# Five-fingered robot hand, right

**Who and why**
Builders of humanoids and robotics labs order from our catalogue. They want a human-sized hand that grips tools and parts, feels what it touches, and bolts on without extra boxes. Volume: 1,000 a year.

**What it must do**
- Close each finger separately; swing the thumb across the palm and flex it.
- Carry 5 kg in the palm or on four fingers.
- Hold 24.5 N on the middle of any finger's or thumb's pad, in any posture, also after power is lost.
- Close a finger fully in 1.5 s, unloaded.
- Return a fingertip to within 0.2 mm.
- Know its posture at switch-on without moving.
- Feel 0.1 to 10 N at each tip, and notice an object before contact, at palm and tips.
- Last 100,000 grips.

**Limits**
- Wrist face to longest fingertip: 220 mm.
- Palm without thumb: 90 mm wide, 55 mm thick.
- Mass: 700 g.
- Indoors, dry and clean.
- No cables outside that can snag.
- A damaged finger comes off with its drive while the other fingers stay on.

**Must fit**
- Arm: hollow spigot, 36 mm across and 8.5 mm long, whose rim may be notched, with four radial M3 threads at 90 degrees, 4.7 mm from the wrist face. Everything but the wiring ends there.
- Supply: 12 V DC, 3 A at most (36 W). Data: RS485.

**Cost**
Works cost of 1,200 euros, for a list price near 4,000.

**Our shop**
Machining centres, lathes, printers, and benches for assembly and electronics; regional suppliers for sheet metal, plastics, rubber, castings, forgings, gears, springs, composites, coatings and circuit boards.

## Design

**1. What 24.5 N does to a finger**

I take human proportions: 34.5 mm from knuckle to tip joint and 50 mm beyond. The pad's middle lies 60.5 mm from the knuckle. The tip is to curl with the knuckle, which raises the effective lever on the straight finger to about 88 mm. The knuckle must hold 24.5 × 88 = 2,160 N mm. Five kilograms on four fingers is 12.3 N each, so the single pad governs.

**2. Where the motors go**

- *In the fingers:* a 10 mm gear motor is 29 mm long and fills a 34.5 mm segment. Its 200 mN m peak is a tenth of the torque needed.
- *Cords from the palm:* on a 3 mm radius spool the same motor pulls 200 / 3 = 67 N. A cord on a 7.4 mm arm needs 290 N, and a brake as well.
- *Screws in the palm pushing rods:* these give the force and can lock. I choose them.

A motor in line with its screw would put the index servo's tail about 19 mm above the wrist face, below the frame's floor at 22 mm. The motor therefore lies beside the screw, 10 mm away, and the tail comes at 48 mm.

**3. One screw drive, six times**

- The crank's arm is 7.4 mm with the finger straight: 2,160 / 7.4 = 290 N on the rod.
- The motor gives 4 mN m/A less 0.03 A of friction. At 1 A, through 36:1 and 25:24 at 76%, the screw gets 0.97 × 4 × 36 × 25/24 × 0.76 = 111 mN m. A Tr4 × 0.8 screw at 39% turns that into 339 N.
- Speed is 28,000 / 36 × 24/25 × 0.8 / 60 = 10 mm/s. The stroke is 12.1 mm.
- The lead angle is 4 degrees, so the greased screw should hold without power. A lead of 1.6 mm, or 8 degrees, would need a brake.
- Thrust ball bearings of 1 kN static rating sit on both sides of a web in the housing, so no thrust reaches the gearbox. With 24.5 N on one pad, the worst case is the open thumb pushed sideways, about 100 mm from its swing axis on a 4.4 mm arm: 24.5 × 100 / 4.4, or roughly 550 N. Two fingers that pinch against the thumb with 50 N put 680 to 780 N on the flexion servo's bearing.
- The finger's 2.5 mm crank pin bends at about 450 MPa under 339 N, so it is a hardened dowel.

**4. Two joints from one rod**

A drive of its own for each tip joint would add four to the palm, the supply and the cost. Instead a crossed link, 32.7 mm between its eyes, ties each tip to its knuckle bracket. At 90 degrees of knuckle the tip has turned 81.5.

**5. A thumb with its own muscle**

The thumb needs two drives. The swing servo lies across the lower palm and turns a hollow yoke through 100 degrees. The flexion servo fits inside the thumb's base segment. In the palm it would need a rod that follows the swing. Its rod pushes the thumb's tip, and two links from the yoke tie the tip's angle to the base's.

**6. Play, and posture at switch-on**

Pins, thread and bearings all have play. A spring opens each finger, and two torsion springs open the thumb, which keeps the play on the side to which a grip pushes it.

For posture, the motor's gear has 24 teeth and the screw's 25, and a magnet turns with each over an angle sensor. Their angles drift 15 degrees apart per screw turn and agree again only after 24 turns. The stroke takes 12.1 / 0.8 = 15 turns, so the position is absolute and no homing is needed.

**7. Feeling a tenth of a newton**

A sensor under one spot would miss a grip at the pad's end. A stiff aluminium plate in the silicone pad gathers the force and moves a magnet over a Hall chip. I estimate 39 N/mm for the pad: 10 N moves the plate 0.26 mm. A rigid lid stops it after 0.6 mm. A range finder looks out through each pad, and another through a slot in the palm.

**8. Leads that bend with the joints**

Each finger's touch lead is a flex strip 0.1 mm thick. At its tightest bend, R3.4, the 12 µm copper strains 0.006 / 3.4 = 0.18%. The thumb's leads lie in a loop inside the yoke.

**9. What cost and volume make of the pieces**

Four identical fingers mean at least 4,000 of each piece a year, and six like drives 6,000 of most. Milling the curved finger segments would take long cycles, so the cost aim sends them to die casting, with only forks, tongues, screw seats and bores machined. It also makes us build the servos around one bought gear motor and one housing casting, milled shorter for the thumb.

- **Die-cast A380:** frame, shell, back cover, finger and thumb segments, servo housings, gear cases. Walls get draft; the tips' lugs get 0.3 mm of stock for milling.
- **6061-T6:** brackets sawn from extruded profile; yoke milled; collar turned; touch plates laser-cut.
- **Hard 301 strip:** links, laser-cut and reamed.
- **420 stainless:** gears metal injection moulded; lead screws, pivot sleeves and swing shaft turned and hardened.
- **303 stainless:** push rods and gear nuts, turned.
- **Phosphor bronze:** pivot bushes, lead nuts, rod guides, spacers, turned.
- **Plastics:** PC-ABS panel, pads of the finger bases and thumb cover, and PC lids, moulded; silicone tip pads compression moulded; acrylic window laser-cut.
- **Spring steel:** the thumb's two torsion springs, wound from wire.
- **FR4:** driver, wrist, range, encoder and touch boards, reflow soldered.
- **Bought:** gear motors, thrust bearings, dowels, sintered and polymer bushes, extension springs, magnets, shims, sleeves, screws, connectors.

**10. Assembly**

1. Build six servos; pick each shim for 0.02 mm of end play.
2. Bond plate and magnet into the pads; fit boards, lids and pads to the tips.
3. Join tip, link, spring, base, bracket and servo into each finger.
4. Build the thumb round its servo, then fit it to the frame with the swing spring and shaft.
5. Screw on middle, ring, index and little finger.
6. Fit collar, wrist board and driver board; plug in the leads.
7. Close the palm shell and the back cover.

For service both covers come off. The outer fingers' tail pins draw out sideways once a set screw is undone. The inner fingers' tails sit on brackets screwed on from the front, because their neighbours block a sideways pin. Those screws lie behind the driver board, which comes off first.

**11. Check against the brief**

- Separate fingers, thumb swing and flexion: met, six drives.
- 5 kg, and 24.5 N on any pad: to be tested. With 24.5 N on a pad the screw bearings see at most about 550 N of their 1 kN; castings and pivots need a proof load.
- Holding without power: to be tested; the 4 degree lead should lock.
- Closing in 1.5 s: to be tested. It is 1.2 s at full speed, but the controller slows the last millimetre.
- 0.2 mm repeatability: not met sideways, otherwise to be tested. Expect it only against the hand's own weight and in the direction of a grip, where the springs hold the play. Sideways nothing holds it: 0.15 mm of end play in each of two joints makes 0.3 mm, a miss until shims or spring washers take it up.
- Posture at switch-on: met, at most 16 screw turns of the 24 that the two angles tell apart.
- Touch from 0.1 to 10 N: to be tested; 0.1 N is about one count of the chip. If noise hides that count, the pad must be softer or the chip finer.
- Notice before contact: to be tested.
- 100,000 grips: to be tested, on hardened pins, bronze and PTFE grease.
- Length: met, 115.5 + 34.5 + 50 = 200 mm of 220. Palm: met, 80 × 46 mm of 90 × 55. Mass: met, 580 g of 700.
- Indoors, dry and clean: met. Joints have no seals, so the hand must be kept away from dust and water.
- No outside cables: not met. The thumb's leads cross its open pocket, where a thin tool could catch them. With the thumb open they show for about 17 mm, from the shell's edge through the yoke's 6.3 mm fork. A guard on the shell could cover only the first 3 mm, because at full swing the yoke's arm stands right beside it and the leads come out of that arm. Before release I must work out another way for the leads past the swing shaft, or a cover that turns with the yoke and lets them through at every angle. The model still lacks this.
- Finger change: met, though an inner finger needs the driver board off. The thumb goes on before the fingers and is slower to change.
- Arm: met, 36 H7 bore and four M3 screws; the spigot's rim needs notches for the wrist board's four screw heads. RS485: two of the wrist plug's ten poles carry it, but its circuit isn't in the model yet and has to be drawn and tried on the arm.
- 12 V, 3 A: not met yet. Four motors that hold at 1 A draw 4 × 0.65 = 2.6 A; with more gripping, the limit falls to 0.85 A. A motor that still moves at 1 A can draw up to 1 A from the supply, so the controller must also add up what the six motors draw and lower their limits together to keep the sum under 2.9 A. Its control scheme doesn't do so yet. That would leave 0.1 A for the electronics.
- Cost: not costed. Shared castings, identical fingers and one gear motor serve it. Before release I need prices for motors, castings, boards and bench hours, to add up against 1,200 euros.

Trade-offs I accept: a straight finger and the thumb hold more than they can press with. I estimate that a straight finger presses with 22 N, a bent one with 26 to 30 N, and the thumb with 17 to 20 N. The closed fingers also stand off the palm, since knuckle and tip together turn 171.5 degrees.

design.py (build123d, millimetres) builds the pieces and their assembly, and ends with product, the parts list, where each made piece names the folder of its shop programs. Its other words: bodies: what moves as one, the first standing still; joins: how the copies of a body hold; joints: a tree, each at 0 in the pose drawn; flexible: thin and springy; loops: pins that close a linkage; couples: gears, screws, belts and cables; springs: their two ends; cables: drawn only; order: each copy with the way it comes from, and how far; show: about six seconds of the product at work; stands: false if it is held, hung or bolted down; mounted: what a wall, door or bench holds; hosted: borne by the machine named in part_of; part_of: the larger machine; yearly: how many are made in a year; spec: the ratings, loads, sizes and flows of such a product; drives: what moves each axis; tools: tool points with their payload. Part 1 of 4:

FILE: design.py
"""Right hand: five digits, 11 joints, six linear servos. z runs from the wrist face to the fingertips, +x toward the thumb, and the palm looks toward -y."""
import math
from bisect import bisect
from functools import cache
from itertools import accumulate

from build123d import *


DRAFT = 1.5  # degrees, on cast and moulded walls that give no angle of their own
FAR = 60  # reach of a cut that goes right through
GLUE = 0.05  # bond line
SLEEVE_D, SLEEVE_T = 3, 0.5  # silicone sleeves in the leads' holes
LEAD_IN = 0.3  # chamfer at the mouth of a bore that takes a bush, bearing, axle or pin

# Pivots. Every pin and axle is hardened and held fast, and what turns on it is a bronze bush or a link of hard strip
AXLE_D, PIN_D, CRANK_PIN_D, CRANK_PIN_L, EYE_PLAY, PIN_TIGHT = 3, 2, 2.5, 13, 0.03, 0.02
AXLE_SEAT, PIN_SEAT, CRANK_SEAT = AXLE_D - PIN_TIGHT, PIN_D - PIN_TIGHT, CRANK_PIN_D - PIN_TIGHT
BUSH_D, TAIL_BUSH_D, EYE_BUSH_D, BUSH_TIGHT, BUSH_EDGE = 4, 3, 3.5, 0.02, 0.1
FINGER_BUSH_L, FINGER_FLANGE, THUMB_FLANGE = 2.3, (5.6, 0.6), (5.2, 1.8)  # flanges: across and thick
END_PLAY, FORK_R, LUG_STOCK = 0.15, 2, 0.3  # along an axle, between milled faces; the corners of a milled fork; what is cast on a lug for milling
CAP_M, CAP_PITCH, CAP_H, CAP_SHANK = 1.6, 0.35, 0.9, 3  # wafer-head pivot screws
CAP_D, CAP_SEAT_D, THUMB_CAP_D, THUMB_SEAT_D = 4.5, 5, 3.8, 4.2
LINK_T, LINK_W = 1.5, 3

# Fingers, from the index to the little one. Points are (y, z) about the pivot of their piece.
FINGERS = ("index", "middle", "ring", "little")
PITCH, FAN, KNUCKLE_Y = 18.5, 2, -2
KNUCKLE_Z = (105.5, 115.5, 105.5, 101)
BEND, FULL_BEND = (23, 54, 59, 76), 90
BASE_L = 34.5
ANCHOR, TIP_PIN, LINK_EYE_R, LINK_EAR_R, LINK_PIN_L = (-4.9, -1.1), (3.3, -3.9), 1.9, 2.3, 8  # ends of the crossed link
CRANK, CRANK_EAR_R, CRANK_EAR_X, TAIL = (7, -5.2), 2.8, 6.55, (2.5, -57.7)  # ends of the servo
FINGER_AXLE_L, KNUCKLE_AXLE_L, CHEEK_R = 12.8, 13, 4
# z, half width, front, back
BASE_ROWS = [(-9, 7.8, -7.6, 10.2), (4, 8, -7.6, 11.5), (14.5, 8.2, -7.7, 12.3), (21.5, 7.9, -7.5, 11.6), (30, 7.2, -5.9, 10.2), (39, 6.8, -4.8, 8.7)]
BASE_SEAT_ROWS = [(-9, 6.55, -6.2, 9.9), (22, 6.85, -6.5, 10.2)]  # under the pad
BASE_HOLLOW_ROWS = [(-10, 4.75, -5.6, 11.1), (40, 4.05, -4.8, 7.3)]
BASE_EDGE = [(-9, 9.2, 0), (-3.8, 9, 0), (0, 0, 3.65), (1.7, -3.9, 0), (*CRANK, CRANK_EAR_R), (13, 7, 0), (13, 37.6, 0), (0, BASE_L, CHEEK_R), (-5.2, 26.5, 0), (-9, 22, 0)]
BASE_PAD_EDGE = [(-10, -10), (8.5, -10), (8, 14.5), (-3, 20.6, 12), (-10, 21.2)]
WINDOW_W, WINDOW_Z, WINDOW_Y, WINDOW_BEVEL_Y, BASE_SKIRT = 8.7, 23.6, -2.5, -6, 2.5
# z, width, front, back, widest line, fullness in front and behind
TIP_ROWS = [(3.5, 13.2, -5.2, 6.2, 3.2, 3, 3.2), (7.5, 13.3, -5.3, 7.8, 3.2, 3, 3.2), (12, 13.2, -5.4, 7.8, 3.2, 3, 3.2), (22, 12.8, -4.2, 6.9, 3.2, 3, 3.2), (32, 12.7, -4.6, 5.2, 1.7, 3, 3.2), (42, 11.7, -4.7, 3.1, 0.2, 3, 3.2),
            (47, 9.8, -3.5, 2.2, 0, 2.8, 3), (49.2, 6.6, -2.2, 1.3, 0, 2.5, 2.6), (50, 3, -1.2, 0.6, 0, 2.2, 2.2)]
TIP_SEAT = ((2.6, 22), (-0.5, 42.5))  # the flat that carries the touch board
TIP_PAD_EDGE = [(-8, 6.6), (2.6, 7.6, 5), *TIP_SEAT, (-2.1, 52), (-8, 52)]
TIP_SHOULDER, TONGUE_W, TONGUE_L, TONGUE_SLOT, TONGUE_R = 4.3, 7.3, 4.2, 2.6, 3.1
NAIL, NAIL_R = ((5, 29.8), (1.9, 47.5)), 60  # the nail's crown, from its step to where it runs out, and its radius across
TIP_LEAD_Y, TIP_LEAD_D, TIP_BOARD_AT, TIP_BOARD_SUNK = -2.5, 2.7, 1.5, 1
TIP_GRIP = (-4.3, 26)
BRACKET_W, FOOT_W, BRACKET_SLOT, BRACKET_R = 8.4, 11.5, 2.8, 3.4
ROD_SLOT, ROD_SLOT_Y, ROD_SLOT_R = 3.8, -1, 1.25  # behind the link the slot widens, and clears the rod's tongue by 0.7 a side
# The base's two forks, milled to the flanges of the bushes: width, from and to along z, and the y of the cut's floor
KNUCKLE_FORK, TIP_FORK = (BRACKET_W + 2 * FINGER_FLANGE[1] + END_PLAY, -12, 4.9, 3.8), (TONGUE_W + 2 * FINGER_FLANGE[1] + END_PLAY, 29.3, 44, 6.7)
SPACER_D, SPACER_PLAY, CRANK_SPACER_L, SPRING_SPACER_L = 4, 0.05, 3.3, 2.8  # on the crank pin they hold the rod's eye within 0.2 of the middle; the short one leaves room for the spring's hook
FOOT_Y, FOOT_Z, LUG_ROOT_Z, FOOT_RELIEF = (-5, 0.8), (-13, -4.3), -5.2, 2.4
KEY_Z, KEY_W, KEY_H = -11.5, 2, 0.7
FOOT_SCREWS = [(-3.1, -8.3), (3.1, -8.3)]

# Springs open each digit against its servo, and so keep the play of pins, thread and bearings on the side to which a grip pushes it.
# In each finger an extension spring with centre hooks runs from the crank pin to the tip's link pin: its coil lies in the line of pull near the crank, and a long shank passes beside the link.
# It pulls with 3.4 N straight and 5.9 N closed, which is 12 to 21 N mm at the knuckle against 8 of the finger's weight, and 400 to 700 MPa of shear in its 24 coils.
SPRING_WIRE, SPRING_D, SPRING_FREE, SPRING_RATE, SPRING_TENSION = 0.45, 4, 30.8, 0.39, 1.4  # free: between the pins' centres; N a mm; N wound in
SPRING_SHANKS, SPRING_X, HOOK_WRAP = (3.4, 16.2), (1.465, 1.04), 200  # at the crank and at the tip: from pin to coil, and the plane of the hook
# Torsion springs: wire, coil radius, pitch, whole turns, and degrees wound up when the thumb is open. Flexion 50 to 125 N mm against 30 of weight, swing 55 to 140 against 45
FLEX_SPRING, SWING_SPRING = (1, 3.1, 1.04, 7, 40), (1, 3.8, 1.04, 9, 64)
FLEX_SPRING_ENDS = ((-6, -3.1), (6.75, 2.1))  # about the axle: on the yoke's floor, on the base's
SWING_SPRING_ENDS, SWING_LEG_R, SWING_LEG_Z = ((-9, 4), (0, 7.5)), 1.5, 7.2  # about the shaft: on the plate, and where a leg bends down into the yoke's roof

# Touch board under each pad: sizes, and places along it
TOUCH_W, TOUCH_L, TOUCH_T = 7, 13.5, 0.6
TOUCH_EYE, TOUCH_LEAD, TOUCH_HALL = 2.5, 5.5, 9
# A rigid lid shuts the board in, and is the range finder's cover glass and the plate's stop. Its pocket: width, from, to, depth
LID_H, LID_POCKET = 2.2, (5, 1, 12.5, 1.2)
TOUCH_ROOM = 2 * GLUE + TOUCH_T + LID_H
# A stiff plate is bonded into the pad and floats over the lid on the pad's flanks. It gathers a grip from anywhere along its length to the magnet in its middle:
# flanks of 30 Shore A silicone give about 39 N a mm, so 0.1 N is one count of the sensor, and 10 N move it 0.26 mm, from 48 to 60 mT at the Hall plate. From 23 N on it lies on the lid and gives 82, in a range of 130.
TOUCH_PLATE_W, TOUCH_PLATE_ENDS, TOUCH_PLATE_T, TOUCH_PLATE_EYE, TOUCH_TRAVEL = 7.3, (-2, 18.5), 1, 5.2, 0.6
EYE_W, EYE_H = 6.4, 2.6
MAGNET_D, MAGNET_H = 3, 1

# Linear servo: z from the tail pin along the screw, the motor beside it at +y
SERVO_R, CENTRES = 6.7, 10
TAIL_EYE_W, TAIL_EYE_R, TAIL_SLOT, TAIL_PIN_L = 4, 2.7, 4.3, 10
CASE_Z, CASE_FLOOR, GEAR_ROOM_R = (3.8, 11.4), 1.5, 5.65
CASE_SCREWS, CASE_HOLE_D, CASE_SCREW_L, CASE_LEAD_Y = [(-5.1, 5), (5.1, 5)], 1.7, 12, 13.5
ENCODER_D, ENCODER_WAIST, ENCODER_T, MAGNET_SUNK = 10.4, 5.8, 0.8, 0.3
# The screw's gear has a tooth more than the motor's, and both carry a magnet. Their two angles come round together only once in 24 turns of the screw, which makes 16 from end to end
MODULE, TEETH, SCREW_TEETH, PROFILE_SHIFT, BACKLASH, GEAR_W, HUB_D, HUB_H = 0.4, 24, 25, 0.535, 0.06, 2.5, 5.6, 0.4
JOURNAL_D, JOURNAL_PLAY, FLAT = 3, 0.01, 1
BOND_PLAY = 0.04  # of seats that take retaining compound
# The screw's gear sits on a square, and a nut clamps it against the journal's shoulder, so that no clamping force passes through the bearings
SQUARE, SQUARE_L, SQUARE_PLAY, SQUARE_SHORT = 2.1, 1.2, 0.03, 0.3  # the screw's square is so much shorter than the gear's
STUB_M, STUB_PITCH, STUB_RELIEF_D, STUB_RELIEF_W, STUB_SHORT = 2, 0.25, 1.6, 0.8, 0.05
GEAR_NUT_D, GEAR_NUT_FLATS, GEAR_RECESS_D = 5.5, 4.5, 6
GEAR_Z = CASE_Z[1] - HUB_H - GEAR_W
# A thrust bearing on each side of the housing's web takes push and pull. The shim is picked from 0.1 to 0.5 to leave 0.02 of end play when the gear's nut is tight
THRUST_D, THRUST_W, WASHER_W, WEB_T, SHIM_D, SHIM_T = 8, 3.5, 1, 2, 6, 0.2
WEB_Z = CASE_Z[1] + SHIM_T + THRUST_W
THRUST_Z = WEB_Z + WEB_T
FINGER_NOSE, THUMB_NOSE, TUBE_R, MOTOR_SEAT_Z = 42.4, 41.2, 5.4, 22.4
GEARBOX_Z, MOTOR_D, GEARBOX_L, MOTOR_L, SPIGOT_D, SPIGOT_PITCH, RATIO = 14.7, 10, 10, 19, 6, 0.5, 36
MOTOR_END = GEARBOX_Z + GEARBOX_L + MOTOR_L
SCREW_D, LEAD, SCREW_END, SHOULDER_D, SHOULDER_W, RELIEF_D, RELIEF_W = 4, 0.8, 38.6, 6, 0.8, 2.9, 1.5
NUT_Z, NUT_LAND, NUT_SOCKET_D, NUT_SOCKET_L, NUT_PLAY = 21.7, 0.8, 6, 4.1, 0.08
GUIDE_L = 2.5
ROD_D, ROD_PLAY, ROD_HEAD_D, ROD_HEAD_L, ROD_BORE, ROD_BORE_L = 6, 0.05, 7.7, 4.9, 4.3, 16.5
ROD_Z = NUT_Z + NUT_LAND
FINGER_REACH, THUMB_REACH = 52.5, 44.5  # pin to pin, drawn in
ROD_TONGUE_Z, ROD_TONGUE_T, ROD_END = 41, 2.4, 3

# Thumb. Points are (y, z): y outward, z along the segment.
SWING_AT, THUMB_Z, YOKE_L = (25.5, -14), 32, 21.5
SWING, FULL_SWING = 8, 100  # from the plane of the palm
LEAN, FLEX = 13, (-58.3, 3.5)  # of the base from upright; its travel from there
THUMB_L, TIP_TILT = 61.5, 20
YOKE_W, YOKE_Z, YOKE_HEAD_R, YOKE_GAP, YOKE_HUB, YOKE_HUB_D = 13.4, (-5, 9), 4.6, 6.3, 0.3, 7
# The yoke is hollow for the flexion spring and the leads' loop: width, floor and roof, where the hollow begins and where it opens at the top
YOKE_ROOM_W, YOKE_ROOM_Z, YOKE_ROOM_Y, YOKE_ROOM_R = 9, (-3.6, 7.4), (5, 12.5), 2.5
SWING_SHAFT_Z, ARBOR_D, ARBOR_Z, ARBOR_HEAD_D, ARBOR_HEAD_H = 23.7, 6, (45.8, 56.4), 8, 0.6
SWING_CRANK_R, SWING_CRANK_ANGLE, SWING_EAR_R = 7.2, 228, 2.7
SWING_TAIL, SWING_Z = (-24.3, -6), 34
THUMB_ANCHOR, THUMB_LINK_PIN, THUMB_LINK_X, THUMB_EYE_R, THUMB_PIN_L = (-2.6, 4.1), (11.1, -1.5), 6.78, 2.1, 16.5
THUMB_TAIL, THUMB_ROD_PIN, THUMB_EAR_R = (4.2, 6.5), (15.6, -2.3), 2.6  # the tip's crank is as long as the base's back allows
NOSE_ROOM_W, NOSE_ROOM_Z, NOSE_ROOM_Y = 6, (41.5, 48), 18.2  # a dimple inside the back for the servo's nose
THUMB_FORK = (17.6, 56.5, 70, 3.2)  # at the tip joint, milled like a finger's
THUMB_BOSS_D, THUMB_BOSS = 6.6, (THUMB_FORK[0] - END_PLAY - YOKE_W) / 2 - THUMB_FLANGE[1]  # the milled seats of the tip's bushes: across, and by how much they stand out from its lugs
# The two thumb servos' tail pins are a sliding fit with a set screw behind each, and come out when that is undone
KEPT_PIN_L, KEEPER_M, KEEPER_PITCH, KEEPER_L, KEEPER_THREAD_X, SWING_LUG_TOP = 14, 3, 0.5, 3, -6.3, 41.2
THUMB_HALF, THUMB_WALL, COVER_WALL, THUMB_BACK_R, THUMB_AXLE_L = 10.45, 1.6, 1.3, 7, 20
THUMB_BACK_ROWS = [(-6, 11.3), (6, 14.6), (20, 17.2), (33, 18.7), (44, 19.3), (53, 19.1), (66, 18)]  # z, y
THUMB_FRONT_ROWS = [(2, -12.3, 5), (12, -13.2, 5.5), (23, -12.4, 5.5), (35, -10.6, 5), (46, -8.8, 4), (56, -6.8, 3)]  # z, y, corner radius
THUMB_EDGE = [(-3.6, 3.6, 6.6), (0, 0, 5), (24, 15.5, 0), (24, 45.9, 0), (0, THUMB_L, 3.8), (-4.6, 52, 0), (-10.6, 10, 0)]
THUMB_TOE_Y, THUMB_TOE_R = -13, 5.3  # the cheeks' toes are rounded like the cover
THUMB_SEAM = [(-16, 12), (-3.7, 1.5, 2.5), (4.4, 46, 11), (-4.4, 53.8), (-16, 54.4)]
THUMB_FLOOR = [(5.2, -6), (26, -6), (26, 19.2), (5.2, 0)]
YOKE_NOTCH_W, YOKE_NOTCH_Z = 14.4, 10.5
THUMB_TIP_ROWS = [(-11, 20.6, -6.4, 20.4, 7, 4, 3.2), (3, 19.6, -5.7, 17.1, 6, 4, 3.2), (10, 18.7, -5.1, 15.6, 6, 3.6, 3.2), (19, 17, -3.4, 13.7, 6, 3.2, 3.2), (28, 14.6, -0.8, 11.7, 6.6, 3, 3),
                  (33.5, 12, 1.8, 10.5, 7, 2.8, 2.8), (36.3, 8.8, 4.2, 9.6, 7.2, 2.5, 2.5), (37.2, 4.8, 6, 8.6, 7.3, 2.2, 2.2)]
THUMB_HEEL = [(-12, -2.5), (-2, 4.3), (0, 4.3), (30, -4.6)]
THUMB_SEAT = ((2.7, 10.4), (7.5, 34.5))
THUMB_PAD_EDGE = [(-8, 9.4), (*THUMB_SEAT[0], 3), (*THUMB_SEAT[1], 3), (12, 37), (12, 38.5), (-8, 38.5)]
THUMB_HOLLOW_ROWS = [(-15, 4.7, -4.5, 7.6), (8.2, 4.1, -3.9, 7)]
THUMB_SLOT_ROWS = [(-15, 3.35, 3, 19.5), (8, 3.1, 3.5, 14.2)]  # the fork that holds the rod's eye
THUMB_PEAK_ROWS = [(7, 3, 4.2, 14), (25, 2.6, 7.3, 10.6)]
THUMB_BOARD_AT = 2.6
THUMB_GRIP = (-2.6, 22)

# Palm: z, left, right, front, back, fullness front left
PALM_ROWS = [(9.6, -22.5, 22.5, -21.6, 21.6, 2, 2, 2), (12, -27.5, 27.5, -22, 22, 2.1, 2.1, 2.1), (16, -32.3, 33, -22.2, 22.2, 2.3, 2.4, 2.2), (22, -35.2, 37.5, -22.2, 22.4, 2.6, 3, 2.5),
             (30, -36.8, 39.2, -22, 22.5, 2.8, 3.6, 2.8), (45, -38, 39.7, -21.6, 22.6, 2.9, 4.2, 3.5), (70, -39, 40, -20.5, 23, 3, 4.6, 4.3), (90, -39.2, 40.4, -18.6, 23.7, 3.2, 4.6, 4.6),
             (103, -39, 40, -17.4, 23.2, 3.2, 4.6, 4.3), (113, -38.6, 39.5, -16.6, 19.2, 3.2, 4.6, 4), (124, -38, 38.8, -16, 14.5, 3.2, 4.6, 4)]
SHELL_WALL, BACK_WALL, PANEL_T, RIM_R = 2.3, 1.8, 1.1, 0.6
SHELL_TOP = [(-46, 97.5), (-37.8, 97, 1), (-35.8, 91, 2), (-22.5, 91.8, 6), (-19.3, 93.9, 6), (-1.4, 95.3, 2), (0.8, 105.5, 2), (16.6, 105.5, 2), (18.8, 96.2, 2), (36.6, 96.2, 1.5), (37.4, 102.5, 1), (46, 102.7)]
BACK_TOP = [(-46, 107.5), (-21.5, 108.5, 3), (-18.6, 105, 1), (-15.5, 112.8, 3), (-3, 113, 2), (-0.5, 111, 1), (3, 122.5, 4), (15.5, 122.5, 4), (19, 111, 1), (21.5, 113, 2), (34, 112.7, 6), (46, 101)]
BACK_FLANKS, FLANK_X, FLANK_Y = [(-1, 97.3), (1, 102.7)], 30, (3, 13)  # side, and the z at the seam from which its edge rises
SERVO_RELIEF, SERVO_RELIEF_Y, SERVO_RELIEF_WALL = (-32.5, -23.5, 49, 88, 2), 14, 1.3  # inside the back cover, where the little finger's servo rocks outward: its x, z and corners, the y where it begins, and the wall left
POCKET_X, POCKET_Z, POCKET_R = 13.8, (21.2, 57.3), 4
POCKET_BEVEL_X, POCKET_BEVEL = 38.1, 20  # the pocket's roof ends in a bevel for the closed thumb's cover: where it begins, and its degrees from upright
LINING_T, LINING_Y, LINING_ENDS = 1.3, -10, (40, 36)  # the pocket's roof and inner wall: how deep they reach, and the z and x at which they end
PANEL_EDGE = [(-25.5, 24.5, 4), (16, 24.5), (16, 50), (35.2, 50), (35.2, 110), (-25.5, 110)]
SLOT_AT, SLOT_W, SLOT_H, GLASS_Y, GLASS_T = (5.8, 51), 5, 12, -19.4, 1
RANGE_EDGE, RANGE_T, RISER_AT, RISER_H, RISER_PITCH = (-3.6, 3.6, -3.4, 8.4, 1), 0.8, (0, 6), 6, 1.27  # the range finder's board about the slot: its riser holds it 0.3 behind the window
TOP_SCREWS, HEEL_SCREWS, BACK_SCREWS = [(-18, 90), (0, 90), (18, 90)], [(-23, 16), (23, 16)], [(-18, 90), (18, 90)]
BOSS_D, HEAD_HOLE_D, M2_HOLE, COUNTERSINK_D, BOSS_FLOOR = 6.4, 4.2, 2.4, 4.5, 2

# Frame
PLATE_Y = (-9.5, -7)
PLATE_SIDES = ([(-34, 70), (-32.5, 45), (-30.5, 29), (-28, 21.3)], [(31, 21.3), (31, 26.3), (-21, 26.3), (-21, 40.9), (-20.3, 41.6), (-20.3, 44), (-13, 44), (-13, 41), (35.5, 41)])
FLOOR_Z, TUB_Z, ROOF_Z, UPPER_LUG_Z = 22, (26.8, 41.3), 44.8, 45.6
TUB_PLAN = [(-19.6, -14.5), (-6.9, -14.5), (-6.7, -9.3, 1.5), (6.7, -9.3, 1.5), (6.9, -14.5), (19.8, -14.5), (20, -19.5, 4.8), (31, -19.5, 4.8), (31.3, -7), (31, 7.4), (24.6, 14.6), (-19.3, 14.6), (-19.7, -7)]
TUB_ROOM_PLAN = [(-20.2, -22), (45, -22), (45, -3), (27.4, -2.5), (27, 6.8), (22, 11.6), (-13, 11.6), (-13.4, 16), (-19.5, 16)]
SWING_SEAT_X, SWING_SEAT_Y, YOKE_PLAY = (16, 37), -9.2, 0.08
SWING_BUSH_D, SWING_BUSH_L, FLANGE_D, FLANGE_T = 4.5, 3, 7.5, 0.75  # flanged bush GFM-0304-03
LUG_W, LUG_R, RIB_T, RIB_Y = 10, 2.6, 2.2, -1
# Ribs that lead the fingers' bending moment round the swing servo to the floor: x, and the (y, z) at which each rises from the plate. The middle one passes under the middle finger's tail pin
SPINES, SPINE_T, SPINE_Y = [(0, (2, 46.3)), (8.25, (-1, 54.6)), (16.4, (2, 46.3))], 2.6, 19.2
SPINE_TIE_Z = (51.5, 54.8)
BRACKET_ROOM, KNUCKLE_RIB_Z, OUTER_RIB_T = 11.9, (-4.7, -21, -30), 1.7  # ribs beside each bracket: their top, the end of their full width, their run-out
# Any finger comes off by itself with its servo. The index's and the little finger's tails lie in lugs of the frame, on a sliding pin that a set screw holds and that is drawn out sideways;
# the middle and the ring finger's, which their neighbours hide, are pinned to a bracket that stands on a ledge and is screwed on from the front
OUTER_TAILS, INNER_TAILS = {0: 1, 3: -1}, (1, 2)  # fingers, and for the outer ones the side of the pin's free end
TIES, TIE_TOP, TIE_Y = [(-9, 8, -5), (-9, 9, -6.3), (-4.5, 9, -5), (-6.3, 4.2, -2.7)], 1.5, -4  # a cross rib at each tail: its ends and its foot
LUG_HEELS, OUTER_LUG_X, OUTER_LUG_Y, TAIL_KEEPER_X, TAIL_KEEPER_L = {0: 0.9, 3: 0}, 6.4, 4, 4.2, 3
TAIL_BRACKET_W, TAIL_WEB_Y, TAIL_SCREW_X, TAIL_THREAD_L, LEDGE_Z, LEDGE_Y = 12, -4.5, 4, 4.2, -2.8, 2.5
TAIL_ROOT = TAIL[0] + KNUCKLE_Y - PLATE_Y[1]  # from a tail pin to the plate
POST_D, POST_Y, HEEL_POST_Y = 5.2, 16.5, (-3.5, 6.5)
HEEL_POST_NOTCH = [(-9, 0), (HEEL_POST_Y[0], 0), (HEEL_POST_Y[0], 19.6), (-7, 20.9), (-9, 20.9)]  # for the shell's bosses
LEAD_WINDOW_Z, LEAD_WINDOW_W, LEAD_WINDOW_H = -15.4, 10, 4  # under each knuckle
BOARD_EDGE = [(-29.6, 47.5, 1), (11.5, 47.5, 1), (11.5, 59, 1), (34.6, 59, 1), (34.6, 80, 0.5), (-13.6, 80, 0.5), (-13.6, 76, 1), (-29.6, 76, 1)]
BOARD_SCREWS, BOARD_Y, BOARD_T, BOARD_HOLE = [(-26.3, 57.4), (-10.4, 72), (15, 62.3), (31.2, 62.3)], -10.3, 1, 2.2
# JST sockets: pitch, width beyond the poles, length, height, and how far the plug goes in and stands out
SH, SUR = (1, 2, 4.25, 2.9, 3.1, 1.9), (0.8, 2.2, 2.7, 1.75, 1.8, 1.2)
SERVO_POLES, TOUCH_POLES, WRIST_POLES = 5, 4, 10
ZIF_W, ZIF_L, ZIF_H, ZIF_PITCH, STRIP_END = 4, 3.8, 1, 0.5, (2.5, 0.3, 2, 1.5)  # Hirose FH34SRJ socket for a flex strip; the strip's stiffened end: width, thickness, and how far it goes in and stands out
# x and z of each socket's mouth, and the way it looks: for the six servos, the five touch boards and the wrist
SERVO_SOCKETS = [(30.3, 79.4, 1), (14.2, 79.4, 1), (-1.9, 79.4, 1), (-18, 75.4, 1), (-24.4, 48.1, -1), (-1.4, 48.1, -1)]
TOUCH_SOCKETS, WRIST_SOCKET = [(22.25, 79.3, 1), (6.15, 79.3, 1), (-9.95, 79.3, 1), (-26.05, 75.3, 1), (7, 48.4, -1)], (-12.9, 48.1, -1)
# M2 holes in the frame: places, the y of their face, and their depth toward +y
FRAME_THREADS = [(TOP_SCREWS, PLATE_Y[0], 5), (BOARD_SCREWS, BOARD_Y, 4), (HEEL_SCREWS, HEEL_POST_Y[0], HEEL_POST_Y[1] - HEEL_POST_Y[0]), (BACK_SCREWS, POST_Y, -5)]
MOTOR_LEAD, ENCODER_LEAD, TOUCH_CORD, WRIST_LEAD = 1.2, 0.9, 1, 2.4  # across twisted PTFE cores: two of AWG 28, three and four of AWG 32 with 0.4 over the insulation, ten of AWG 28
# A finger's touch lead is a polyimide flex strip, 1.6 wide, with four tracks of 12 um rolled copper in its middle plane. It is held in the tip's sleeve and on the bracket's back, and hangs free between them:
# what the tip joint gives as the finger closes, it lays onto the bracket's round lug without sliding. Its tightest bend, R3.4 or 34 thicknesses, strains the copper by 0.18%
STRIP_T, STRIP_X = 0.1, -3.05
LEAD_BEARINGS = [(10, -20), (0, 0), (32, 15), (45, 25)]  # degrees by which each finger's servo leads and touch lead bear toward their plugs
LOOP_AT, LOOP_R = (11.9, 1.9), 4.7  # the thumb's leads lie in a loop in the yoke, which draws in to R3.6 as the open thumb takes 8 mm of them

# Wrist collar
COLLAR_D, COLLAR_H, COLLAR_BORE, COLLAR_BORE_H = 42, 9.5, 36, 10.5  # 36 H7 takes the arm's hollow spigot, 8.5 long and notched for the board's screw heads
RADIAL_Z, RADIAL_HOLE, RADIAL_SEAT_D, RADIAL_SEAT_R = 4.7, 3.4, 6, 19.3  # four M3
STEP_D, STEP_H, NECK_D, NECK_BORE, NECK_ROOF = 39, 12.5, 36, 27, 3.5
NECK_SCREWS = [(x, y) for x in (-6.8, 6.8) for y in (-6.8, 6.8)]
WRIST_LEAD_Y = -11.4  # where the lead leaves the wrist board
WRIST_SLOT_AT, WRIST_SLOT_W, WRIST_SLOT_H, WRIST_SLOT_R = (0, -12.3), 14, 4.4, 2  # the wrist plug passes through it
WRIST_D, WRIST_T, WRIST_SCREWS = 35.4, 1.6, [(x, y) for x in (-10.9, 10.9) for y in (-10.9, 10.9)]


# ---------------------------------------------------------------- plane geometry

def turned(p, angle):
    c, s = math.cos(math.radians(angle)), math.sin(math.radians(angle))
    return (p[0] * c - p[1] * s, p[0] * s + p[1] * c)


def heading(a, b):
    return math.degrees(math.atan2(b[1] - a[1], b[0] - a[0]))


def plus(a, b):
    return (a[0] + b[0], a[1] + b[1])


def lean(depth, degrees=DRAFT):
    return depth * math.tan(math.radians(degrees))


def rounded(corners):
    """A face through corners (u, v), or (u, v, radius) where it is rounded."""
    points, stops = [Vector(c[0], c[1]) for c in corners], []
    for k, (c, p) in enumerate(zip(corners, points)):
        a, b = (points[k - 1] - p).normalized(), (points[(k + 1) % len(points)] - p).normalized()
        half, r = math.radians(a.get_angle(b)) / 2, c[2] if len(c) > 2 else 0
        stops.append((p + a * (r / math.tan(half)), p + (a + b).normalized() * (r / math.sin(half) - r), p + b * (r / math.tan(half))) if r else (p,))
    return closed(stops)


def belt(wheels):
    """A face whose edge runs anticlockwise round the circles (u, v, radius); radius 0 is a corner."""
    ways = [heading(a, b) - 90 + math.degrees(math.asin((a[2] - b[2]) / math.dist(a[:2], b[:2]))) for a, b in zip(wheels, wheels[1:] + wheels[:1])]
    arcs = [(w, (ways[k - 1], ways[k - 1] + (ways[k] - ways[k - 1]) % 360 / 2, ways[k])) for k, w in enumerate(wheels)]
    return closed([[Vector(plus(w, turned((w[2], 0), a))) for a in (angles if w[2] else angles[:1])] for w, angles in arcs])


def closed(stops):
    edges = []
    for here, there in zip(stops, stops[1:] + stops[:1]):
        if len(here) == 3:
            edges.append(Edge.make_three_point_arc(*here))
        edges.append(Edge.make_line(here[-1], there[0]))
    face = Face(Wire(edges))
    return face if face.normal_at().Z > 0 else -face


def disc(d):
    return Face(Wire.make_circle(d / 2))


def oblong(u0, u1, v0, v1, r=0):
    return rounded([(u0, v0, r), (u1, v0, r), (u1, v1, r), (u0, v1, r)])


def across(y):
    """The plane at y, with (x, z) for its points and its normal toward the palm side."""
    return Plane.XZ.offset(-y)


def seat_plane(ends, along):
    """On a flat through two (y, z) points, so far along it; its normal looks toward the pad."""
    y, z = plus(ends[0], turned((along, 0), heading(*ends)))
    return Plane((0, y, z), x_dir=(1, 0, 0), z_dir=(0, *turned((1, 0), heading(*ends) + 90)))


# ---------------------------------------------------------------- lofted bodies

def even(rows, count):
    """Rows at even steps, on curves that pass through the given ones and never overshoot."""
    steps = [math.hypot(b[0] - a[0], max(abs(v - u) for u, v in zip(a[1:5], b[1:5]))) for a, b in zip(rows, rows[1:])]
    rates = [[(v - u) / h for u, v in zip(a, b)] for a, b, h in zip(rows, rows[1:], steps)]
    slopes = [rates[0], *([2 * p * q / (p + q) if p * q > 0 else 0 for p, q in zip(a, b)] for a, b in zip(rates, rates[1:])), rates[-1]]
    out = []
    for i in range(count):
        s, k = i * sum(steps) / (count - 1), 0
        while k < len(steps) - 1 and s > steps[k]:
            s, k = s - steps[k], k + 1
        t, h = s / steps[k], steps[k]
        out.append([(1 + 2 * t) * (1 - t) ** 2 * a + t * (1 - t) ** 2 * h * p + t * t * (3 - 2 * t) * b + t * t * (t - 1) * h * q for a, b, p, q in zip(rows[k], rows[k + 1], slopes[k], slopes[k + 1])])
    return out


def arch(z, x0, x1, mid, crown, left, right, spans=14):
    """Half an outline at z, from x1 over the crown to x0. left, right: 2 is an ellipse, 4 is full."""
    x, half, high, fine = (x0 + x1) / 2, (x1 - x0) / 2, crown - mid, []
    for k in range(401):
        t, power = k * math.pi / 400, 2 / (right if k < 200 else left)
        rise = abs(math.sin(t)) ** power if 0 < k < 400 else 0
        fine.append(Vector(x + (half - lean(abs(high)) * rise) * math.copysign(abs(math.cos(t)) ** power, math.cos(t)), mid + high * rise, z))
    run = [0, *accumulate((b - a).length for a, b in zip(fine, fine[1:]))]
    spots = [(bisect(run, s := run[-1] * k / spans) - 1, s) for k in range(1, spans)]
    points = [fine[0], *(fine[i] + (fine[i + 1] - fine[i]) * ((s - run[i]) / (run[i + 1] - run[i])) for i, s in spots), fine[-1]]
    ways = [Vector(-lean(abs(high)), way * high, 0).normalized() * (run[-1] / spans) for way in (1, -1)]
    return Edge.make_spline(points, ways, parameters=list(range(spans + 1)), scale=False)


def fingertip(rows):
    return Solid.make_loft([Wire([arch(z, -w / 2, w / 2, mid, front, nf, nf, 10), arch(z, -w / 2, w / 2, mid, back, nb, nb, 10)]) for z, w, front, back, mid, nf, nb in even(rows, 20)])


def trunk(rows, front_r, back_r, narrows=0):
    """A solid through rounded sections (z, half width, front, back); narrows is the draft of its sides toward the front, or if negative toward the back."""
    wires = []
    for z, half, front, back, *radius in rows:
        f, b, r = half - lean(back - front, max(narrows, 0)), half - lean(back - front, max(-narrows, 0)), radius[0] if radius else front_r
        wires.append(Pos(0, 0, z) * rounded([(-f, front, r), (f, front, r), (b, back, back_r), (-b, back, back_r)]).outer_wire())
    return Solid.make_loft(wires, ruled=len(rows) == 2)


@cache
def palm_half(side, wall=0):
    """The palm's front (-1) or back (1); with wall, the room inside it, which reaches past the seam and the top."""
    rows, wires = [list(r) for r in PALM_ROWS], []
    for k, row in enumerate(rows if wall else []):
        below, above = PALM_ROWS[max(k - 1, 0)], PALM_ROWS[min(k + 1, len(rows) - 1)]
        slope = math.atan2(above[2] - below[2], above[0] - below[0])
        inset = wall * math.cos(slope)
        row[:5] = row[0] + wall * max(math.sin(slope), 0) + (row[0] == above[0]), row[1] + inset, row[2] - inset, row[3] + wall, row[4] - wall
    for z, x0, x1, front, back, left, right, behind in even(rows, 36):
        seam = -side * 0.5 * bool(wall)
        bow = arch(z, x0, x1, seam, front, left, right) if side < 0 else arch(z, x0, x1, seam, back, behind, behind)
        wires.append(Wire([bow, Edge.make_line((x0, seam, z), (x1, seam, z))]))
    return Solid.make_loft(wires)


def side_cut(face, half=FAR):
    """A (y, z) outline drawn across x."""
    return Solid.extrude(Plane.YZ.offset(-half) * face, (2 * half, 0, 0))


def peg(at, y0, y1, d0, draft=DRAFT):
    """A round boss or core along y at (x, z), d0 across at y0, that narrows toward y1."""
    return Solid.make_cone(d0 / 2, d0 / 2 - lean(abs(y1 - y0), draft), abs(y1 - y0), Plane((at[0], y0, at[1]), z_dir=(0, y1 - y0, 0)))


def mouth(at, outward, d):
    """The lead-in of a bore of d, where it meets a face."""
    r = d / 2
    return Plane(at, z_dir=outward) * turning([(0, -LEAD_IN), (r, -LEAD_IN), (r + LEAD_IN, 0), (r + LEAD_IN, 0.4), (0, 0.4)])


def pin_holes(half, bush, *pins, boss=0):
    """Bores along x through lugs that end at half, or round the bush by boss further out. The bush's (y, z) has a lead-in on both sides, each pin's (y, z) and diameter on the +x side."""
    return [*(side_cut(Pos(*at) * disc(d)) for at, d in ((bush, BUSH_D), *pins)), *(mouth((half, *at), (1, 0, 0), d) for at, d in pins),
            *(mouth((side * (half + boss), *bush), (side, 0, 0), BUSH_D) for side in (1, -1))]


def fork(width, z0, z1, floor):
    """What a cutter takes from between a base's cheeks, coming from the palm side."""
    return Solid.extrude(across(floor) * oblong(-width / 2, width / 2, z0, z1, FORK_R), (0, -FAR, 0))


# ---------------------------------------------------------------- linkages

def follower_angle(anchor, pin, length, bend):
    """How far a crossed link turns the tip when the base, of that length, has turned by bend."""
    link, arm, foot = math.dist(anchor, plus(pin, (0, length))), math.hypot(*pin), turned(anchor, -bend)
    span = math.dist(foot, (0, length))
    return heading((0, length), foot) + math.degrees(math.acos((span ** 2 + arm ** 2 - link ** 2) / (2 * span * arm))) - heading((0, 0), pin)


def curl(bend):
    return follower_angle(ANCHOR, TIP_PIN, BASE_L, bend)


def tip_pin_at(bend):
    """The tip's link pin, in the frame of the finger's base."""
    return plus(turned(TIP_PIN, curl(bend)), (0, BASE_L))


def tilted(point):
    """A point given about the thumb's tip pivot in line with the base, in the tip's own frame."""
    return turned(point, -TIP_TILT)


def knuckle_place(k):
    return Pos((1.5 - k) * PITCH, KNUCKLE_Y, KNUCKLE_Z[k]) * Rot(0, (1.5 - k) * FAN, 0)


def pointing(a, b):
    """At (y, z) point a, with z toward b."""
    return Pos(0, *a) * Rot(heading(a, b) - 90, 0, 0)


def spot(place, *point):
    return tuple(round(v, 3) for v in (place * Pos(*point)).position)


def way(place, *direction):
    return tuple(round(v, 5) for v in (place * Pos(*direction)).position - place.position)


FINGER_LINK_L = math.dist(ANCHOR, plus(TIP_PIN, (0, BASE_L)))
THUMB_LINK_ENDS = (turned(THUMB_ANCHOR, LEAN), plus(THUMB_LINK_PIN, (0, THUMB_L)))
THUMB_LINK_L = math.dist(*THUMB_LINK_ENDS)
SWING_CRANK = turned((SWING_CRANK_R, 0), SWING_CRANK_ANGLE)
SWING_SEAT_Z = (THUMB_Z + YOKE_Z[0] - YOKE_HUB - YOKE_PLAY - FLANGE_T, THUMB_Z + YOKE_Z[1] + YOKE_HUB + YOKE_PLAY + FLANGE_T)
# In each piece with lugs: the place of its bushes, then of each pin with its bore
BRACKET_BORES, TIP_BORES = [(0, 0), (ANCHOR, PIN_SEAT)], [(0, 0), (TIP_PIN, PIN_SEAT)]
YOKE_BORES = [(YOKE_L, 0), (plus(THUMB_ANCHOR, (YOKE_L, 0)), PIN_SEAT)]
THUMB_TIP_BORES = [(0, 0), (tilted(THUMB_ROD_PIN), CRANK_SEAT), (tilted(THUMB_LINK_PIN), PIN_SEAT)]
# Each torsion spring's sizes, and the ends of its legs in the order in which its wire winds clockwise
FLEX_COIL = FLEX_SPRING, (turned(FLEX_SPRING_ENDS[1], -LEAN), FLEX_SPRING_ENDS[0])
SWING_COIL = SWING_SPRING, (SWING_SPRING_ENDS[0], turned(SWING_SPRING_ENDS[1], -90 - SWING))
SWING_COIL_Z = sum(ARBOR_Z) / 2
TIP_BOARD, THUMB_BOARD = seat_plane(TIP_SEAT, TIP_BOARD_AT).offset(-TIP_BOARD_SUNK), seat_plane(THUMB_SEAT, THUMB_BOARD_AT)
SWING_TAIL_PLACE = Location(Plane((*SWING_TAIL, SWING_Z), x_dir=(0, 0, -1), z_dir=(1, 0, 0)))


# ---------------------------------------------------------------- fingers

@cache
def finger_base_skin():
    return trunk(even(BASE_ROWS, 9), 2.6, 4.2, 1)


def finger_base_window():
    half, top = WINDOW_W / 2, BASE_L + 6
    edge = rounded([(-half, WINDOW_Z, half - 0.2), (half, WINDOW_Z, half - 0.2), (half + 0.25, top), (-half - 0.25, top)])
    with BuildPart() as window:
        extrude(across(WINDOW_Y) * edge, WINDOW_Y - WINDOW_BEVEL_Y)
        extrude(across(WINDOW_BEVEL_Y) * edge, 3, taper=-40)
    return window.part


@cache
def finger_base_outside():
    with BuildPart() as base:
        add(finger_base_skin())
        add([side_cut(rounded(BASE_PAD_EDGE)), side_cut(oblong(7, 15, -10, BASE_SKIRT))], mode=Mode.SUBTRACT)
        add(trunk(BASE_SEAT_ROWS, 1.5, 1, 1))
        add(side_cut(belt(BASE_EDGE)), mode=Mode.INTERSECT)
        add(finger_base_window(), mode=Mode.SUBTRACT)
    return base.part


def finger_base_room():
    return trunk(BASE_HOLLOW_ROWS, 0.6, 0.6)


def make_finger_base():
    with BuildPart() as base:
        add(finger_base_outside())
        add(finger_base_room(), mode=Mode.SUBTRACT)
        add([fork(*KNUCKLE_FORK), fork(*TIP_FORK)], mode=Mode.SUBTRACT)
        with BuildSketch(Plane.YZ):
            with Locations((0, 0), (0, BASE_L)):
                Circle(AXLE_SEAT / 2)
            with Locations(CRANK):
                Circle(CRANK_SEAT / 2)
        extrude(amount=FAR, both=True, mode=Mode.SUBTRACT)
        for side in (1, -1):  # seats of the pivot screws; the knuckle's axle lies under the pad
            with BuildSketch(Plane.YZ.offset(side * FINGER_AXLE_L / 2)):
                with Locations((0, BASE_L)):
                    Circle(CAP_SEAT_D / 2)
            extrude(amount=side * FAR, mode=Mode.SUBTRACT)
        add([mouth((FINGER_AXLE_L / 2, 0, BASE_L), (1, 0, 0), AXLE_SEAT), mouth((CRANK_EAR_X, 0, 0), (1, 0, 0), AXLE_SEAT), mouth((CRANK_EAR_X, *CRANK), (1, 0, 0), CRANK_SEAT)], mode=Mode.SUBTRACT)
    return base.part


def base_pad_room():
    more = 2 * GLUE
    return trunk([(z + 2 * up, half + more, front - more, back + 3) for (z, half, front, back), up in zip(BASE_SEAT_ROWS, (-1, 1))], 1.5 + more, 1, 1)


@cache
def base_pad_outside():
    with BuildPart() as pad:
        add(finger_base_skin())
        add(side_cut(Pos(-GLUE, -GLUE) * rounded(BASE_PAD_EDGE)), mode=Mode.INTERSECT)
        add(side_cut(belt(BASE_EDGE)), mode=Mode.INTERSECT)
    return pad.part


def make_base_pad():
    with BuildPart() as pad:
        add(base_pad_outside())
        add(base_pad_room(), mode=Mode.SUBTRACT)
    return pad.part


@cache
def fingertip_skin():
    return fingertip(TIP_ROWS)


def drafted_band(half, mid, draft, reach=12):
    """A plan section, half wide at y = mid, that draws off both ways along y."""
    ends = half - lean(reach, draft)
    return Solid.extrude(Pos(0, 0, -FAR) * rounded([(half, mid), (ends, mid + reach), (-ends, mid + reach), (-half, mid), (-ends, mid - reach), (ends, mid - reach)]), (0, 0, 2 * FAR))


def fingertip_room():
    """The touch board's recess, and the way for its lead behind it"""
    with BuildPart() as room:
        extrude(TIP_BOARD * oblong(-TOUCH_W / 2 - 0.1, TOUCH_W / 2 + 0.1, -0.1, TOUCH_L + 0.1, 1.3), 2, taper=-3)
        extrude(TIP_BOARD.offset(-0.8) * oblong(-1.8, 1.8, -9, TOUCH_LEAD + 1.6, 1.2), 4, taper=-10)
    return room.part


def fingertip_outside():
    parting = TIP_SEAT[0][0] + 0.3
    with BuildPart() as nail:
        add(side_cut(rounded([plus(NAIL[0], (-3, 4)), plus(NAIL[0], (3, -4)), (10, 55), (0.5, 55)]), 8))
        with Locations(seat_plane(NAIL, 0).offset(NAIL_R)):
            Cylinder(NAIL_R, 2 * FAR, rotation=(90, 0, 0), mode=Mode.SUBTRACT)
    with BuildPart() as tongue:
        add(side_cut(belt([(0, 0, TONGUE_R), (*TIP_PIN, LINK_EAR_R), (5.9, TIP_SHOULDER + 1, 0), (-TONGUE_R, TIP_SHOULDER + 1, 0)])))
        add(drafted_band(TONGUE_W / 2 + LUG_STOCK, parting, 1), mode=Mode.INTERSECT)
        add(drafted_band(TONGUE_SLOT / 2, parting, -1), mode=Mode.SUBTRACT)
    with BuildPart() as tip:
        add(fingertip_skin())
        add(side_cut(rounded(TIP_PAD_EDGE)), mode=Mode.SUBTRACT)
        add(side_cut(rounded([(-10, 0), (12, 0), (12, TIP_SHOULDER + 0.2), (parting, TIP_SHOULDER), (-10, TIP_SHOULDER + 0.25)])), mode=Mode.SUBTRACT)
        add(nail.part, mode=Mode.SUBTRACT)
        add(tongue.part)
    return tip.part


def make_fingertip():
    with BuildPart() as tip:
        add(fingertip_outside())
        add(fingertip_room(), mode=Mode.SUBTRACT)
        with BuildSketch(Plane.XY.offset(TONGUE_L)):  # the tongue's milled faces
            Rectangle(FAR, FAR)
            Rectangle(TONGUE_W, FAR, mode=Mode.SUBTRACT)
        extrude(amount=-FAR, mode=Mode.SUBTRACT)
        add(pin_holes(TONGUE_W / 2, *TIP_BORES), mode=Mode.SUBTRACT)
        with Locations(Plane((0, TIP_LEAD_Y, TIP_SHOULDER + 5))):
            Hole(TIP_LEAD_D / 2, 5)
    return tip.part


def touch_plate_edge(more=0):
    half, (start, end) = TOUCH_PLATE_W / 2 + more, TOUCH_PLATE_ENDS
    return rounded([(-half, start - more, 1.2), (half, start - more, 1.2), (half, end + more, half - 0.2), (-half, end + more, half - 0.2)])


def eye(width):
    """The range finder's window."""
    return Pos(0, TOUCH_EYE) * oblong(-width / 2, width / 2, -EYE_H / 2, EYE_H / 2, 0.8)


def make_touch_plate():
    with BuildPart() as plate:
        extrude(touch_plate_edge(), TOUCH_PLATE_T)
        extrude(eye(TOUCH_PLATE_EYE), TOUCH_PLATE_T, mode=Mode.SUBTRACT)
        with Locations((0, TOUCH_HALL)):
            Hole(MAGNET_D / 2 + GLUE)
    return plate.part


def touch_room(plane):
    """What a pad leaves free over its touch board: the room for board, lid and plate, and the range finder's window."""
    with BuildPart() as room:
        extrude(plane.offset(-1) * touch_plate_edge(GLUE), 1 + TOUCH_ROOM + TOUCH_TRAVEL + TOUCH_PLATE_T + GLUE)
        extrude(plane * eye(EYE_W), 12)
    return room.part


def touch_lid_outside():
    return extrude(touch_edge(), LID_H, mode=Mode.PRIVATE)


def touch_lid_room():
    width, start, end, depth = LID_POCKET
    return extrude(Pos(0, 0, -1) * oblong(-width / 2, width / 2, start, end, 0.3), depth + 1, mode=Mode.PRIVATE)


def make_touch_lid():
    with BuildPart() as lid:
        add(touch_lid_outside())
        add(touch_lid_room(), mode=Mode.SUBTRACT)
    return lid.part

def pad_outside(skin, edge):
    return skin & side_cut(Pos(-GLUE, GLUE) * rounded(edge))


def tip_pad_room():
    with BuildPart() as room:
        add(touch_room(TIP_BOARD))
        extrude(across(-3.1) * oblong(-1.6, 1.6, 4, 21.5, 1.2), -6, taper=-3)  # hollow for the lead
    return room.part


def make_tip_pad():
    with BuildPart() as pad:
        add(pad_outside(fingertip_skin(), TIP_PAD_EDGE))
        add(tip_pad_room(), mode=Mode.SUBTRACT)
    return pad.part


def link_edge(length, eye):
    with BuildSketch() as edge:
        with Locations((0, 0), (0, length)):
            Circle(eye)
        Rectangle(LINK_W, length, align=(Align.CENTER, Align.MIN))
        fillet([v for v in edge.vertices() if abs(abs(v.X) - LINK_W / 2) < 1e-6], 2)
    return edge.sketch.face()


def link(length, eye):
    with BuildPart() as bar:
        extrude(link_edge(length, eye), LINK_T, dir=(0, 0, 1))
        with Locations((0, 0, LINK_T), (0, length, LINK_T)):
            CounterSinkHole((PIN_D + EYE_PLAY) / 2, (PIN_D + EYE_PLAY) / 2 + BUSH_EDGE, counter_sink_angle=90)
    return bar.part


def make_finger_link():
    return link(FINGER_LINK_L, LINK_EYE_R)


def bracket_profile():
    (front, back), (low, high) = FOOT_Y, FOOT_Z
    key = [(front, KEY_Z + KEY_W / 2 - 0.05, 0), (front - KEY_H, KEY_Z + KEY_W / 2 - 0.2, 0), (front - KEY_H, KEY_Z - KEY_W / 2 + 0.2, 0), (front, KEY_Z - KEY_W / 2 + 0.05, 0)]
    return belt([(front, high + 0.2, 0), *key, (front, low, 0), (back - FOOT_RELIEF, low, 0), (back, low + FOOT_RELIEF, 0), (back, high + 0.4, 0), (0, 0, BRACKET_R), (*ANCHOR, LINK_EAR_R)])


def make_knuckle_bracket():
    with BuildPart() as bracket:
        add(side_cut(bracket_profile(), FOOT_W / 2))
        with BuildSketch(Plane.XY.offset(LUG_ROOT_Z)):
            Rectangle(FAR, FAR)
            Rectangle(BRACKET_W, FAR, mode=Mode.SUBTRACT)
            Rectangle(BRACKET_SLOT, FAR)
            add(oblong(-ROD_SLOT / 2, ROD_SLOT / 2, ROD_SLOT_Y, FAR / 4, ROD_SLOT_R))
        extrude(amount=FAR, mode=Mode.SUBTRACT)
        add(pin_holes(BRACKET_W / 2, *BRACKET_BORES), mode=Mode.SUBTRACT)
        with BuildSketch(Plane.XZ):
            with Locations(*FOOT_SCREWS):
                Circle(1)  # M2
        extrude(amount=FAR, both=True, mode=Mode.SUBTRACT)
    return bracket.part


def tail_bracket_profile():
    """Its foot lies on the plate, and its lower face on a ledge, whose draft it follows."""
    return belt([(0, 0, LUG_R), (-TAIL_ROOT, -LEDGE_Z, 0), (-TAIL_ROOT, LEDGE_Z, 0), (LUG_R - 0.6, LEDGE_Z - lean(TAIL_ROOT + LUG_R - 0.6, 1), 0)])


def make_tail_bracket():
    """About the servo's tail pin"""
    with BuildPart() as bracket:
        add(side_cut(tail_bracket_profile(), TAIL_BRACKET_W / 2))
        extrude(oblong(-TAIL_SLOT / 2, TAIL_SLOT / 2, TAIL_WEB_Y, FAR), FAR, both=True, mode=Mode.SUBTRACT)
        add([side_cut(disc(PIN_SEAT)), mouth((TAIL_BRACKET_W / 2, 0, 0), (1, 0, 0), PIN_SEAT)], mode=Mode.SUBTRACT)
        with Locations(across(-TAIL_ROOT)):
            with GridLocations(2 * TAIL_SCREW_X, 0, 2, 1):
                CounterBoreHole(0.8, 1, TAIL_THREAD_L, TAIL_THREAD_L + 0.7)  # M2
    return bracket.part


def turning(profile):
    """A piece turned about z from its (radius, z) outline."""
    with BuildPart() as piece:
        revolve(Plane.XZ * rounded(profile), Axis.Z)
    return piece.part


def sleeve_profile(bore, d, z0, z1, edge=0.2):
    return [(bore / 2, z0), (d / 2 - edge, z0), (d / 2, z0 + edge), (d / 2, z1 - edge), (d / 2 - edge, z1), (bore / 2, z1)]


def bush_profile(pin, d, length):
    """A plain bush for that pin and that seat, with a lead-in for each."""
    bore, r = (pin + EYE_PLAY) / 2, (d + BUSH_TIGHT) / 2
    return [(bore, 0), (r, 0), (r, length - BUSH_EDGE), (r - BUSH_EDGE, length), (bore + BUSH_EDGE, length), (bore, length - BUSH_EDGE)]


def flanged_profile(flange, seat, arbor=0):
    """A bush for an axle; z = 0 is the flange's underside. arbor: the length of a thinner end beyond the seat."""
    (d, thick), bore, r, end = flange, (AXLE_D + EYE_PLAY) / 2, (BUSH_D + BUSH_TIGHT) / 2, seat + arbor
    nose = [(r, seat), (r - BUSH_EDGE, seat + BUSH_EDGE)] if arbor else [(r, end - BUSH_EDGE)]
    return [(bore, -thick), (d / 2, -thick), (d / 2, 0), (r, 0), *nose, (r - BUSH_EDGE, end), (bore + BUSH_EDGE, end), (bore, end - BUSH_EDGE)]


def finger_bush_profile():
    return flanged_profile(FINGER_FLANGE, FINGER_BUSH_L)


def thumb_bush_profile():
    """The yoke's pair reach in to guide the flexion spring's coil."""
    return flanged_profile(THUMB_FLANGE, (YOKE_W - YOKE_ROOM_W) / 2, YOKE_ROOM_W / 2 - 0.5)


def make_finger_bush():
    return turning(finger_bush_profile())


def make_thumb_bush():
    return turning(thumb_bush_profile())


def make_tail_bush():
    return turning(bush_profile(PIN_D, TAIL_BUSH_D, TAIL_EYE_W))


def make_eye_bush():
    return turning(bush_profile(CRANK_PIN_D, EYE_BUSH_D, ROD_TONGUE_T))


def spacer_profile(length):
    return sleeve_profile(CRANK_PIN_D + 0.1, SPACER_D, 0, length, BUSH_EDGE)


def make_crank_spacer():
    return turning(spacer_profile(CRANK_SPACER_L))


def make_spring_spacer():
    return turning(spacer_profile(SPRING_SPACER_L))


def axle(length):
    """A pivot sleeve, tapped at both ends."""
    with BuildPart() as sleeve:
        add(turning(sleeve_profile(0, AXLE_D, -length / 2, length / 2, 0.15)))
        for end in (1, -1):
            with Locations(Plane((0, 0, end * length / 2), z_dir=(0, 0, end))):
                CounterBoreHole((CAP_M - CAP_PITCH) / 2, CAP_M / 2, CAP_SHANK + 1, CAP_SHANK + 2)
    return sleeve.part


def make_finger_axle():
    return axle(FINGER_AXLE_L)


def make_thumb_axle():
    return axle(THUMB_AXLE_L)


def spring_pins(bend):
    """Where a finger spring's hooks lie on their pins, in the frame of the base."""
    return Vector(SPRING_X[0], *CRANK), Vector(SPRING_X[1], *tip_pin_at(bend))


def finger_spring(bend):
    """Along z from the crank pin to the link pin. Its hooks lie in x = 0."""
    crank, tip = spring_pins(bend)
    length, coil = (tip - crank).length, SPRING_D - SPRING_WIRE
    with BuildPart() as spring:
        add(ring(coil - SPRING_WIRE, SPRING_D, SPRING_SHANKS[0], length - SPRING_SHANKS[1]))
        for pin, shank, z, inward in zip((CRANK_PIN_D, PIN_D), SPRING_SHANKS, (0, length), (1, -1)):
            r, root = (pin + SPRING_WIRE) / 2 + EYE_PLAY, Vector(0, 0, z + inward * (shank + SPRING_WIRE))
            with Locations(root):  # the last coil turns in to the axis
                Cylinder(0.6 * SPRING_WIRE, coil, rotation=(0, 90, 0))
            first = math.degrees(math.asin(r / abs(root.Z - z)))
            hook = [Vector(0, inward * r * math.cos(a), z + inward * r * math.sin(a)) for a in (math.radians(first - HOOK_WRAP * k / 2) for k in range(3))]
            path = Wire([Edge.make_line(root, hook[0]), Edge.make_three_point_arc(*hook)])
            sweep(Plane(root, z_dir=hook[0] - root) * disc(SPRING_WIRE), path)
    return spring.part


def spring_path(sizes, ends):
    """Each leg's end and the point where it leaves the coil, and the degrees that the wire winds clockwise and downward between them."""
    _, r, pitch, turns, _ = sizes
    roots = [heading((0, 0), end) + side * math.degrees(math.acos(r / math.hypot(*end))) for end, side in zip(ends, (-1, 1))]
    wound = 360 * turns + (roots[0] - roots[1] + 180) % 360 - 180
    levels = [side * pitch * wound / 720 for side in (1, -1)]
    return [(Vector(*end, z), Vector(*turned((r, 0), root), z)) for end, root, z in zip(ends, roots, levels)], wound


def torsion_spring(sizes, ends, drop=0):
    """drop: the lower leg bends down at its end, and reaches so far."""
    (wire, r, *_), (legs, _) = sizes, spring_path(sizes, ends)
    half = legs[0][0].Z + wire / 2 + 0.01
    with BuildPart() as spring:
        add(ring(2 * r - wire - 0.02, 2 * r + wire + 0.02, -half, half))
        for (end, root), down in zip(legs, (0, drop)):
            with BuildLine() as leg:
                FilletPolyline(root, end, end - Vector(0, 0, down), radius=SWING_LEG_R) if down else Line(root, end)
            sweep(Plane(root, z_dir=end - root) * disc(wire), leg.wire())
    return spring.part


def swing_leg_drop():
    return SWING_COIL_Z + spring_path(*SWING_COIL)[0][1][0].Z - THUMB_Z - SWING_LEG_Z


def make_flexion_spring():
    return torsion_spring(*FLEX_COIL)


def make_swing_spring():
    return torsion_spring(*SWING_COIL, swing_leg_drop())


# ---------------------------------------------------------------- linear servo

def servo_profile():
    return belt([(0, 0, SERVO_R), (0, CENTRES, SERVO_R)])


@cache
def servo_body(nose):
    with BuildPart() as body:
        extrude(Pos(0, 0, CASE_Z[1]) * servo_profile(), MOTOR_SEAT_Z - CASE_Z[1], taper=1)
        with BuildSketch(Plane.XY.offset(MOTOR_SEAT_Z)):
            Circle(TUBE_R)
        extrude(amount=nose - MOTOR_SEAT_Z, taper=0.8)
        with BuildSketch(Plane((0, CENTRES, MOTOR_SEAT_Z))):  # the tube gives way to the motor
            Circle(MOTOR_D / 2 + 0.1)
        extrude(amount=nose - MOTOR_SEAT_Z, taper=-0.5, mode=Mode.SUBTRACT)
    return body.part


def servo_housing(nose):
    rear = CASE_Z[1]
    with BuildPart() as housing:
        add(servo_body(nose))
        with Locations((0, 0, nose)):
            CounterBoreHole(BUSH_D / 2, THRUST_D / 2, nose - THRUST_Z)
        with Locations((0, CENTRES, nose)):
            CounterBoreHole(SPIGOT_D / 2, MOTOR_D / 2 + 0.05, nose - GEARBOX_Z)
        with Locations(Plane((0, 0, rear), x_dir=(1, 0, 0), z_dir=(0, 0, -1))):
            Hole(THRUST_D / 2 + 0.05, WEB_Z - rear)
        add([mouth((0, 0, nose), (0, 0, 1), THRUST_D), mouth((0, 0, rear), (0, 0, -1), THRUST_D + 0.1), mouth((0, 0, WEB_Z), (0, 0, -1), BUSH_D)], mode=Mode.SUBTRACT)
        with BuildSketch(Plane.XY.offset(rear)):
            with Locations(*CASE_SCREWS):
                Circle(0.8)  # M1.6
        extrude(amount=CASE_SCREW_L - rear + CASE_Z[0] + 1, mode=Mode.SUBTRACT)
    return housing.part


def make_servo_housing():
    return servo_housing(FINGER_NOSE)


def make_short_housing():
    """For the thumb's two servos: the same casting, with its nose milled back."""
    return servo_housing(THUMB_NOSE)


def gear_room():
    with BuildPart() as room:
        for y in (0, CENTRES):
            with BuildSketch(Plane((0, y, CASE_Z[1]))):
                Circle(GEAR_ROOM_R)
            extrude(amount=CASE_Z[0] + CASE_FLOOR - CASE_Z[1], taper=DRAFT)
        extrude(Pos(0, 0, CASE_Z[1]) * oblong(-3.3, 3.3, 0, CENTRES), CASE_Z[0] + CASE_FLOOR - CASE_Z[1], taper=DRAFT)
    return room.part
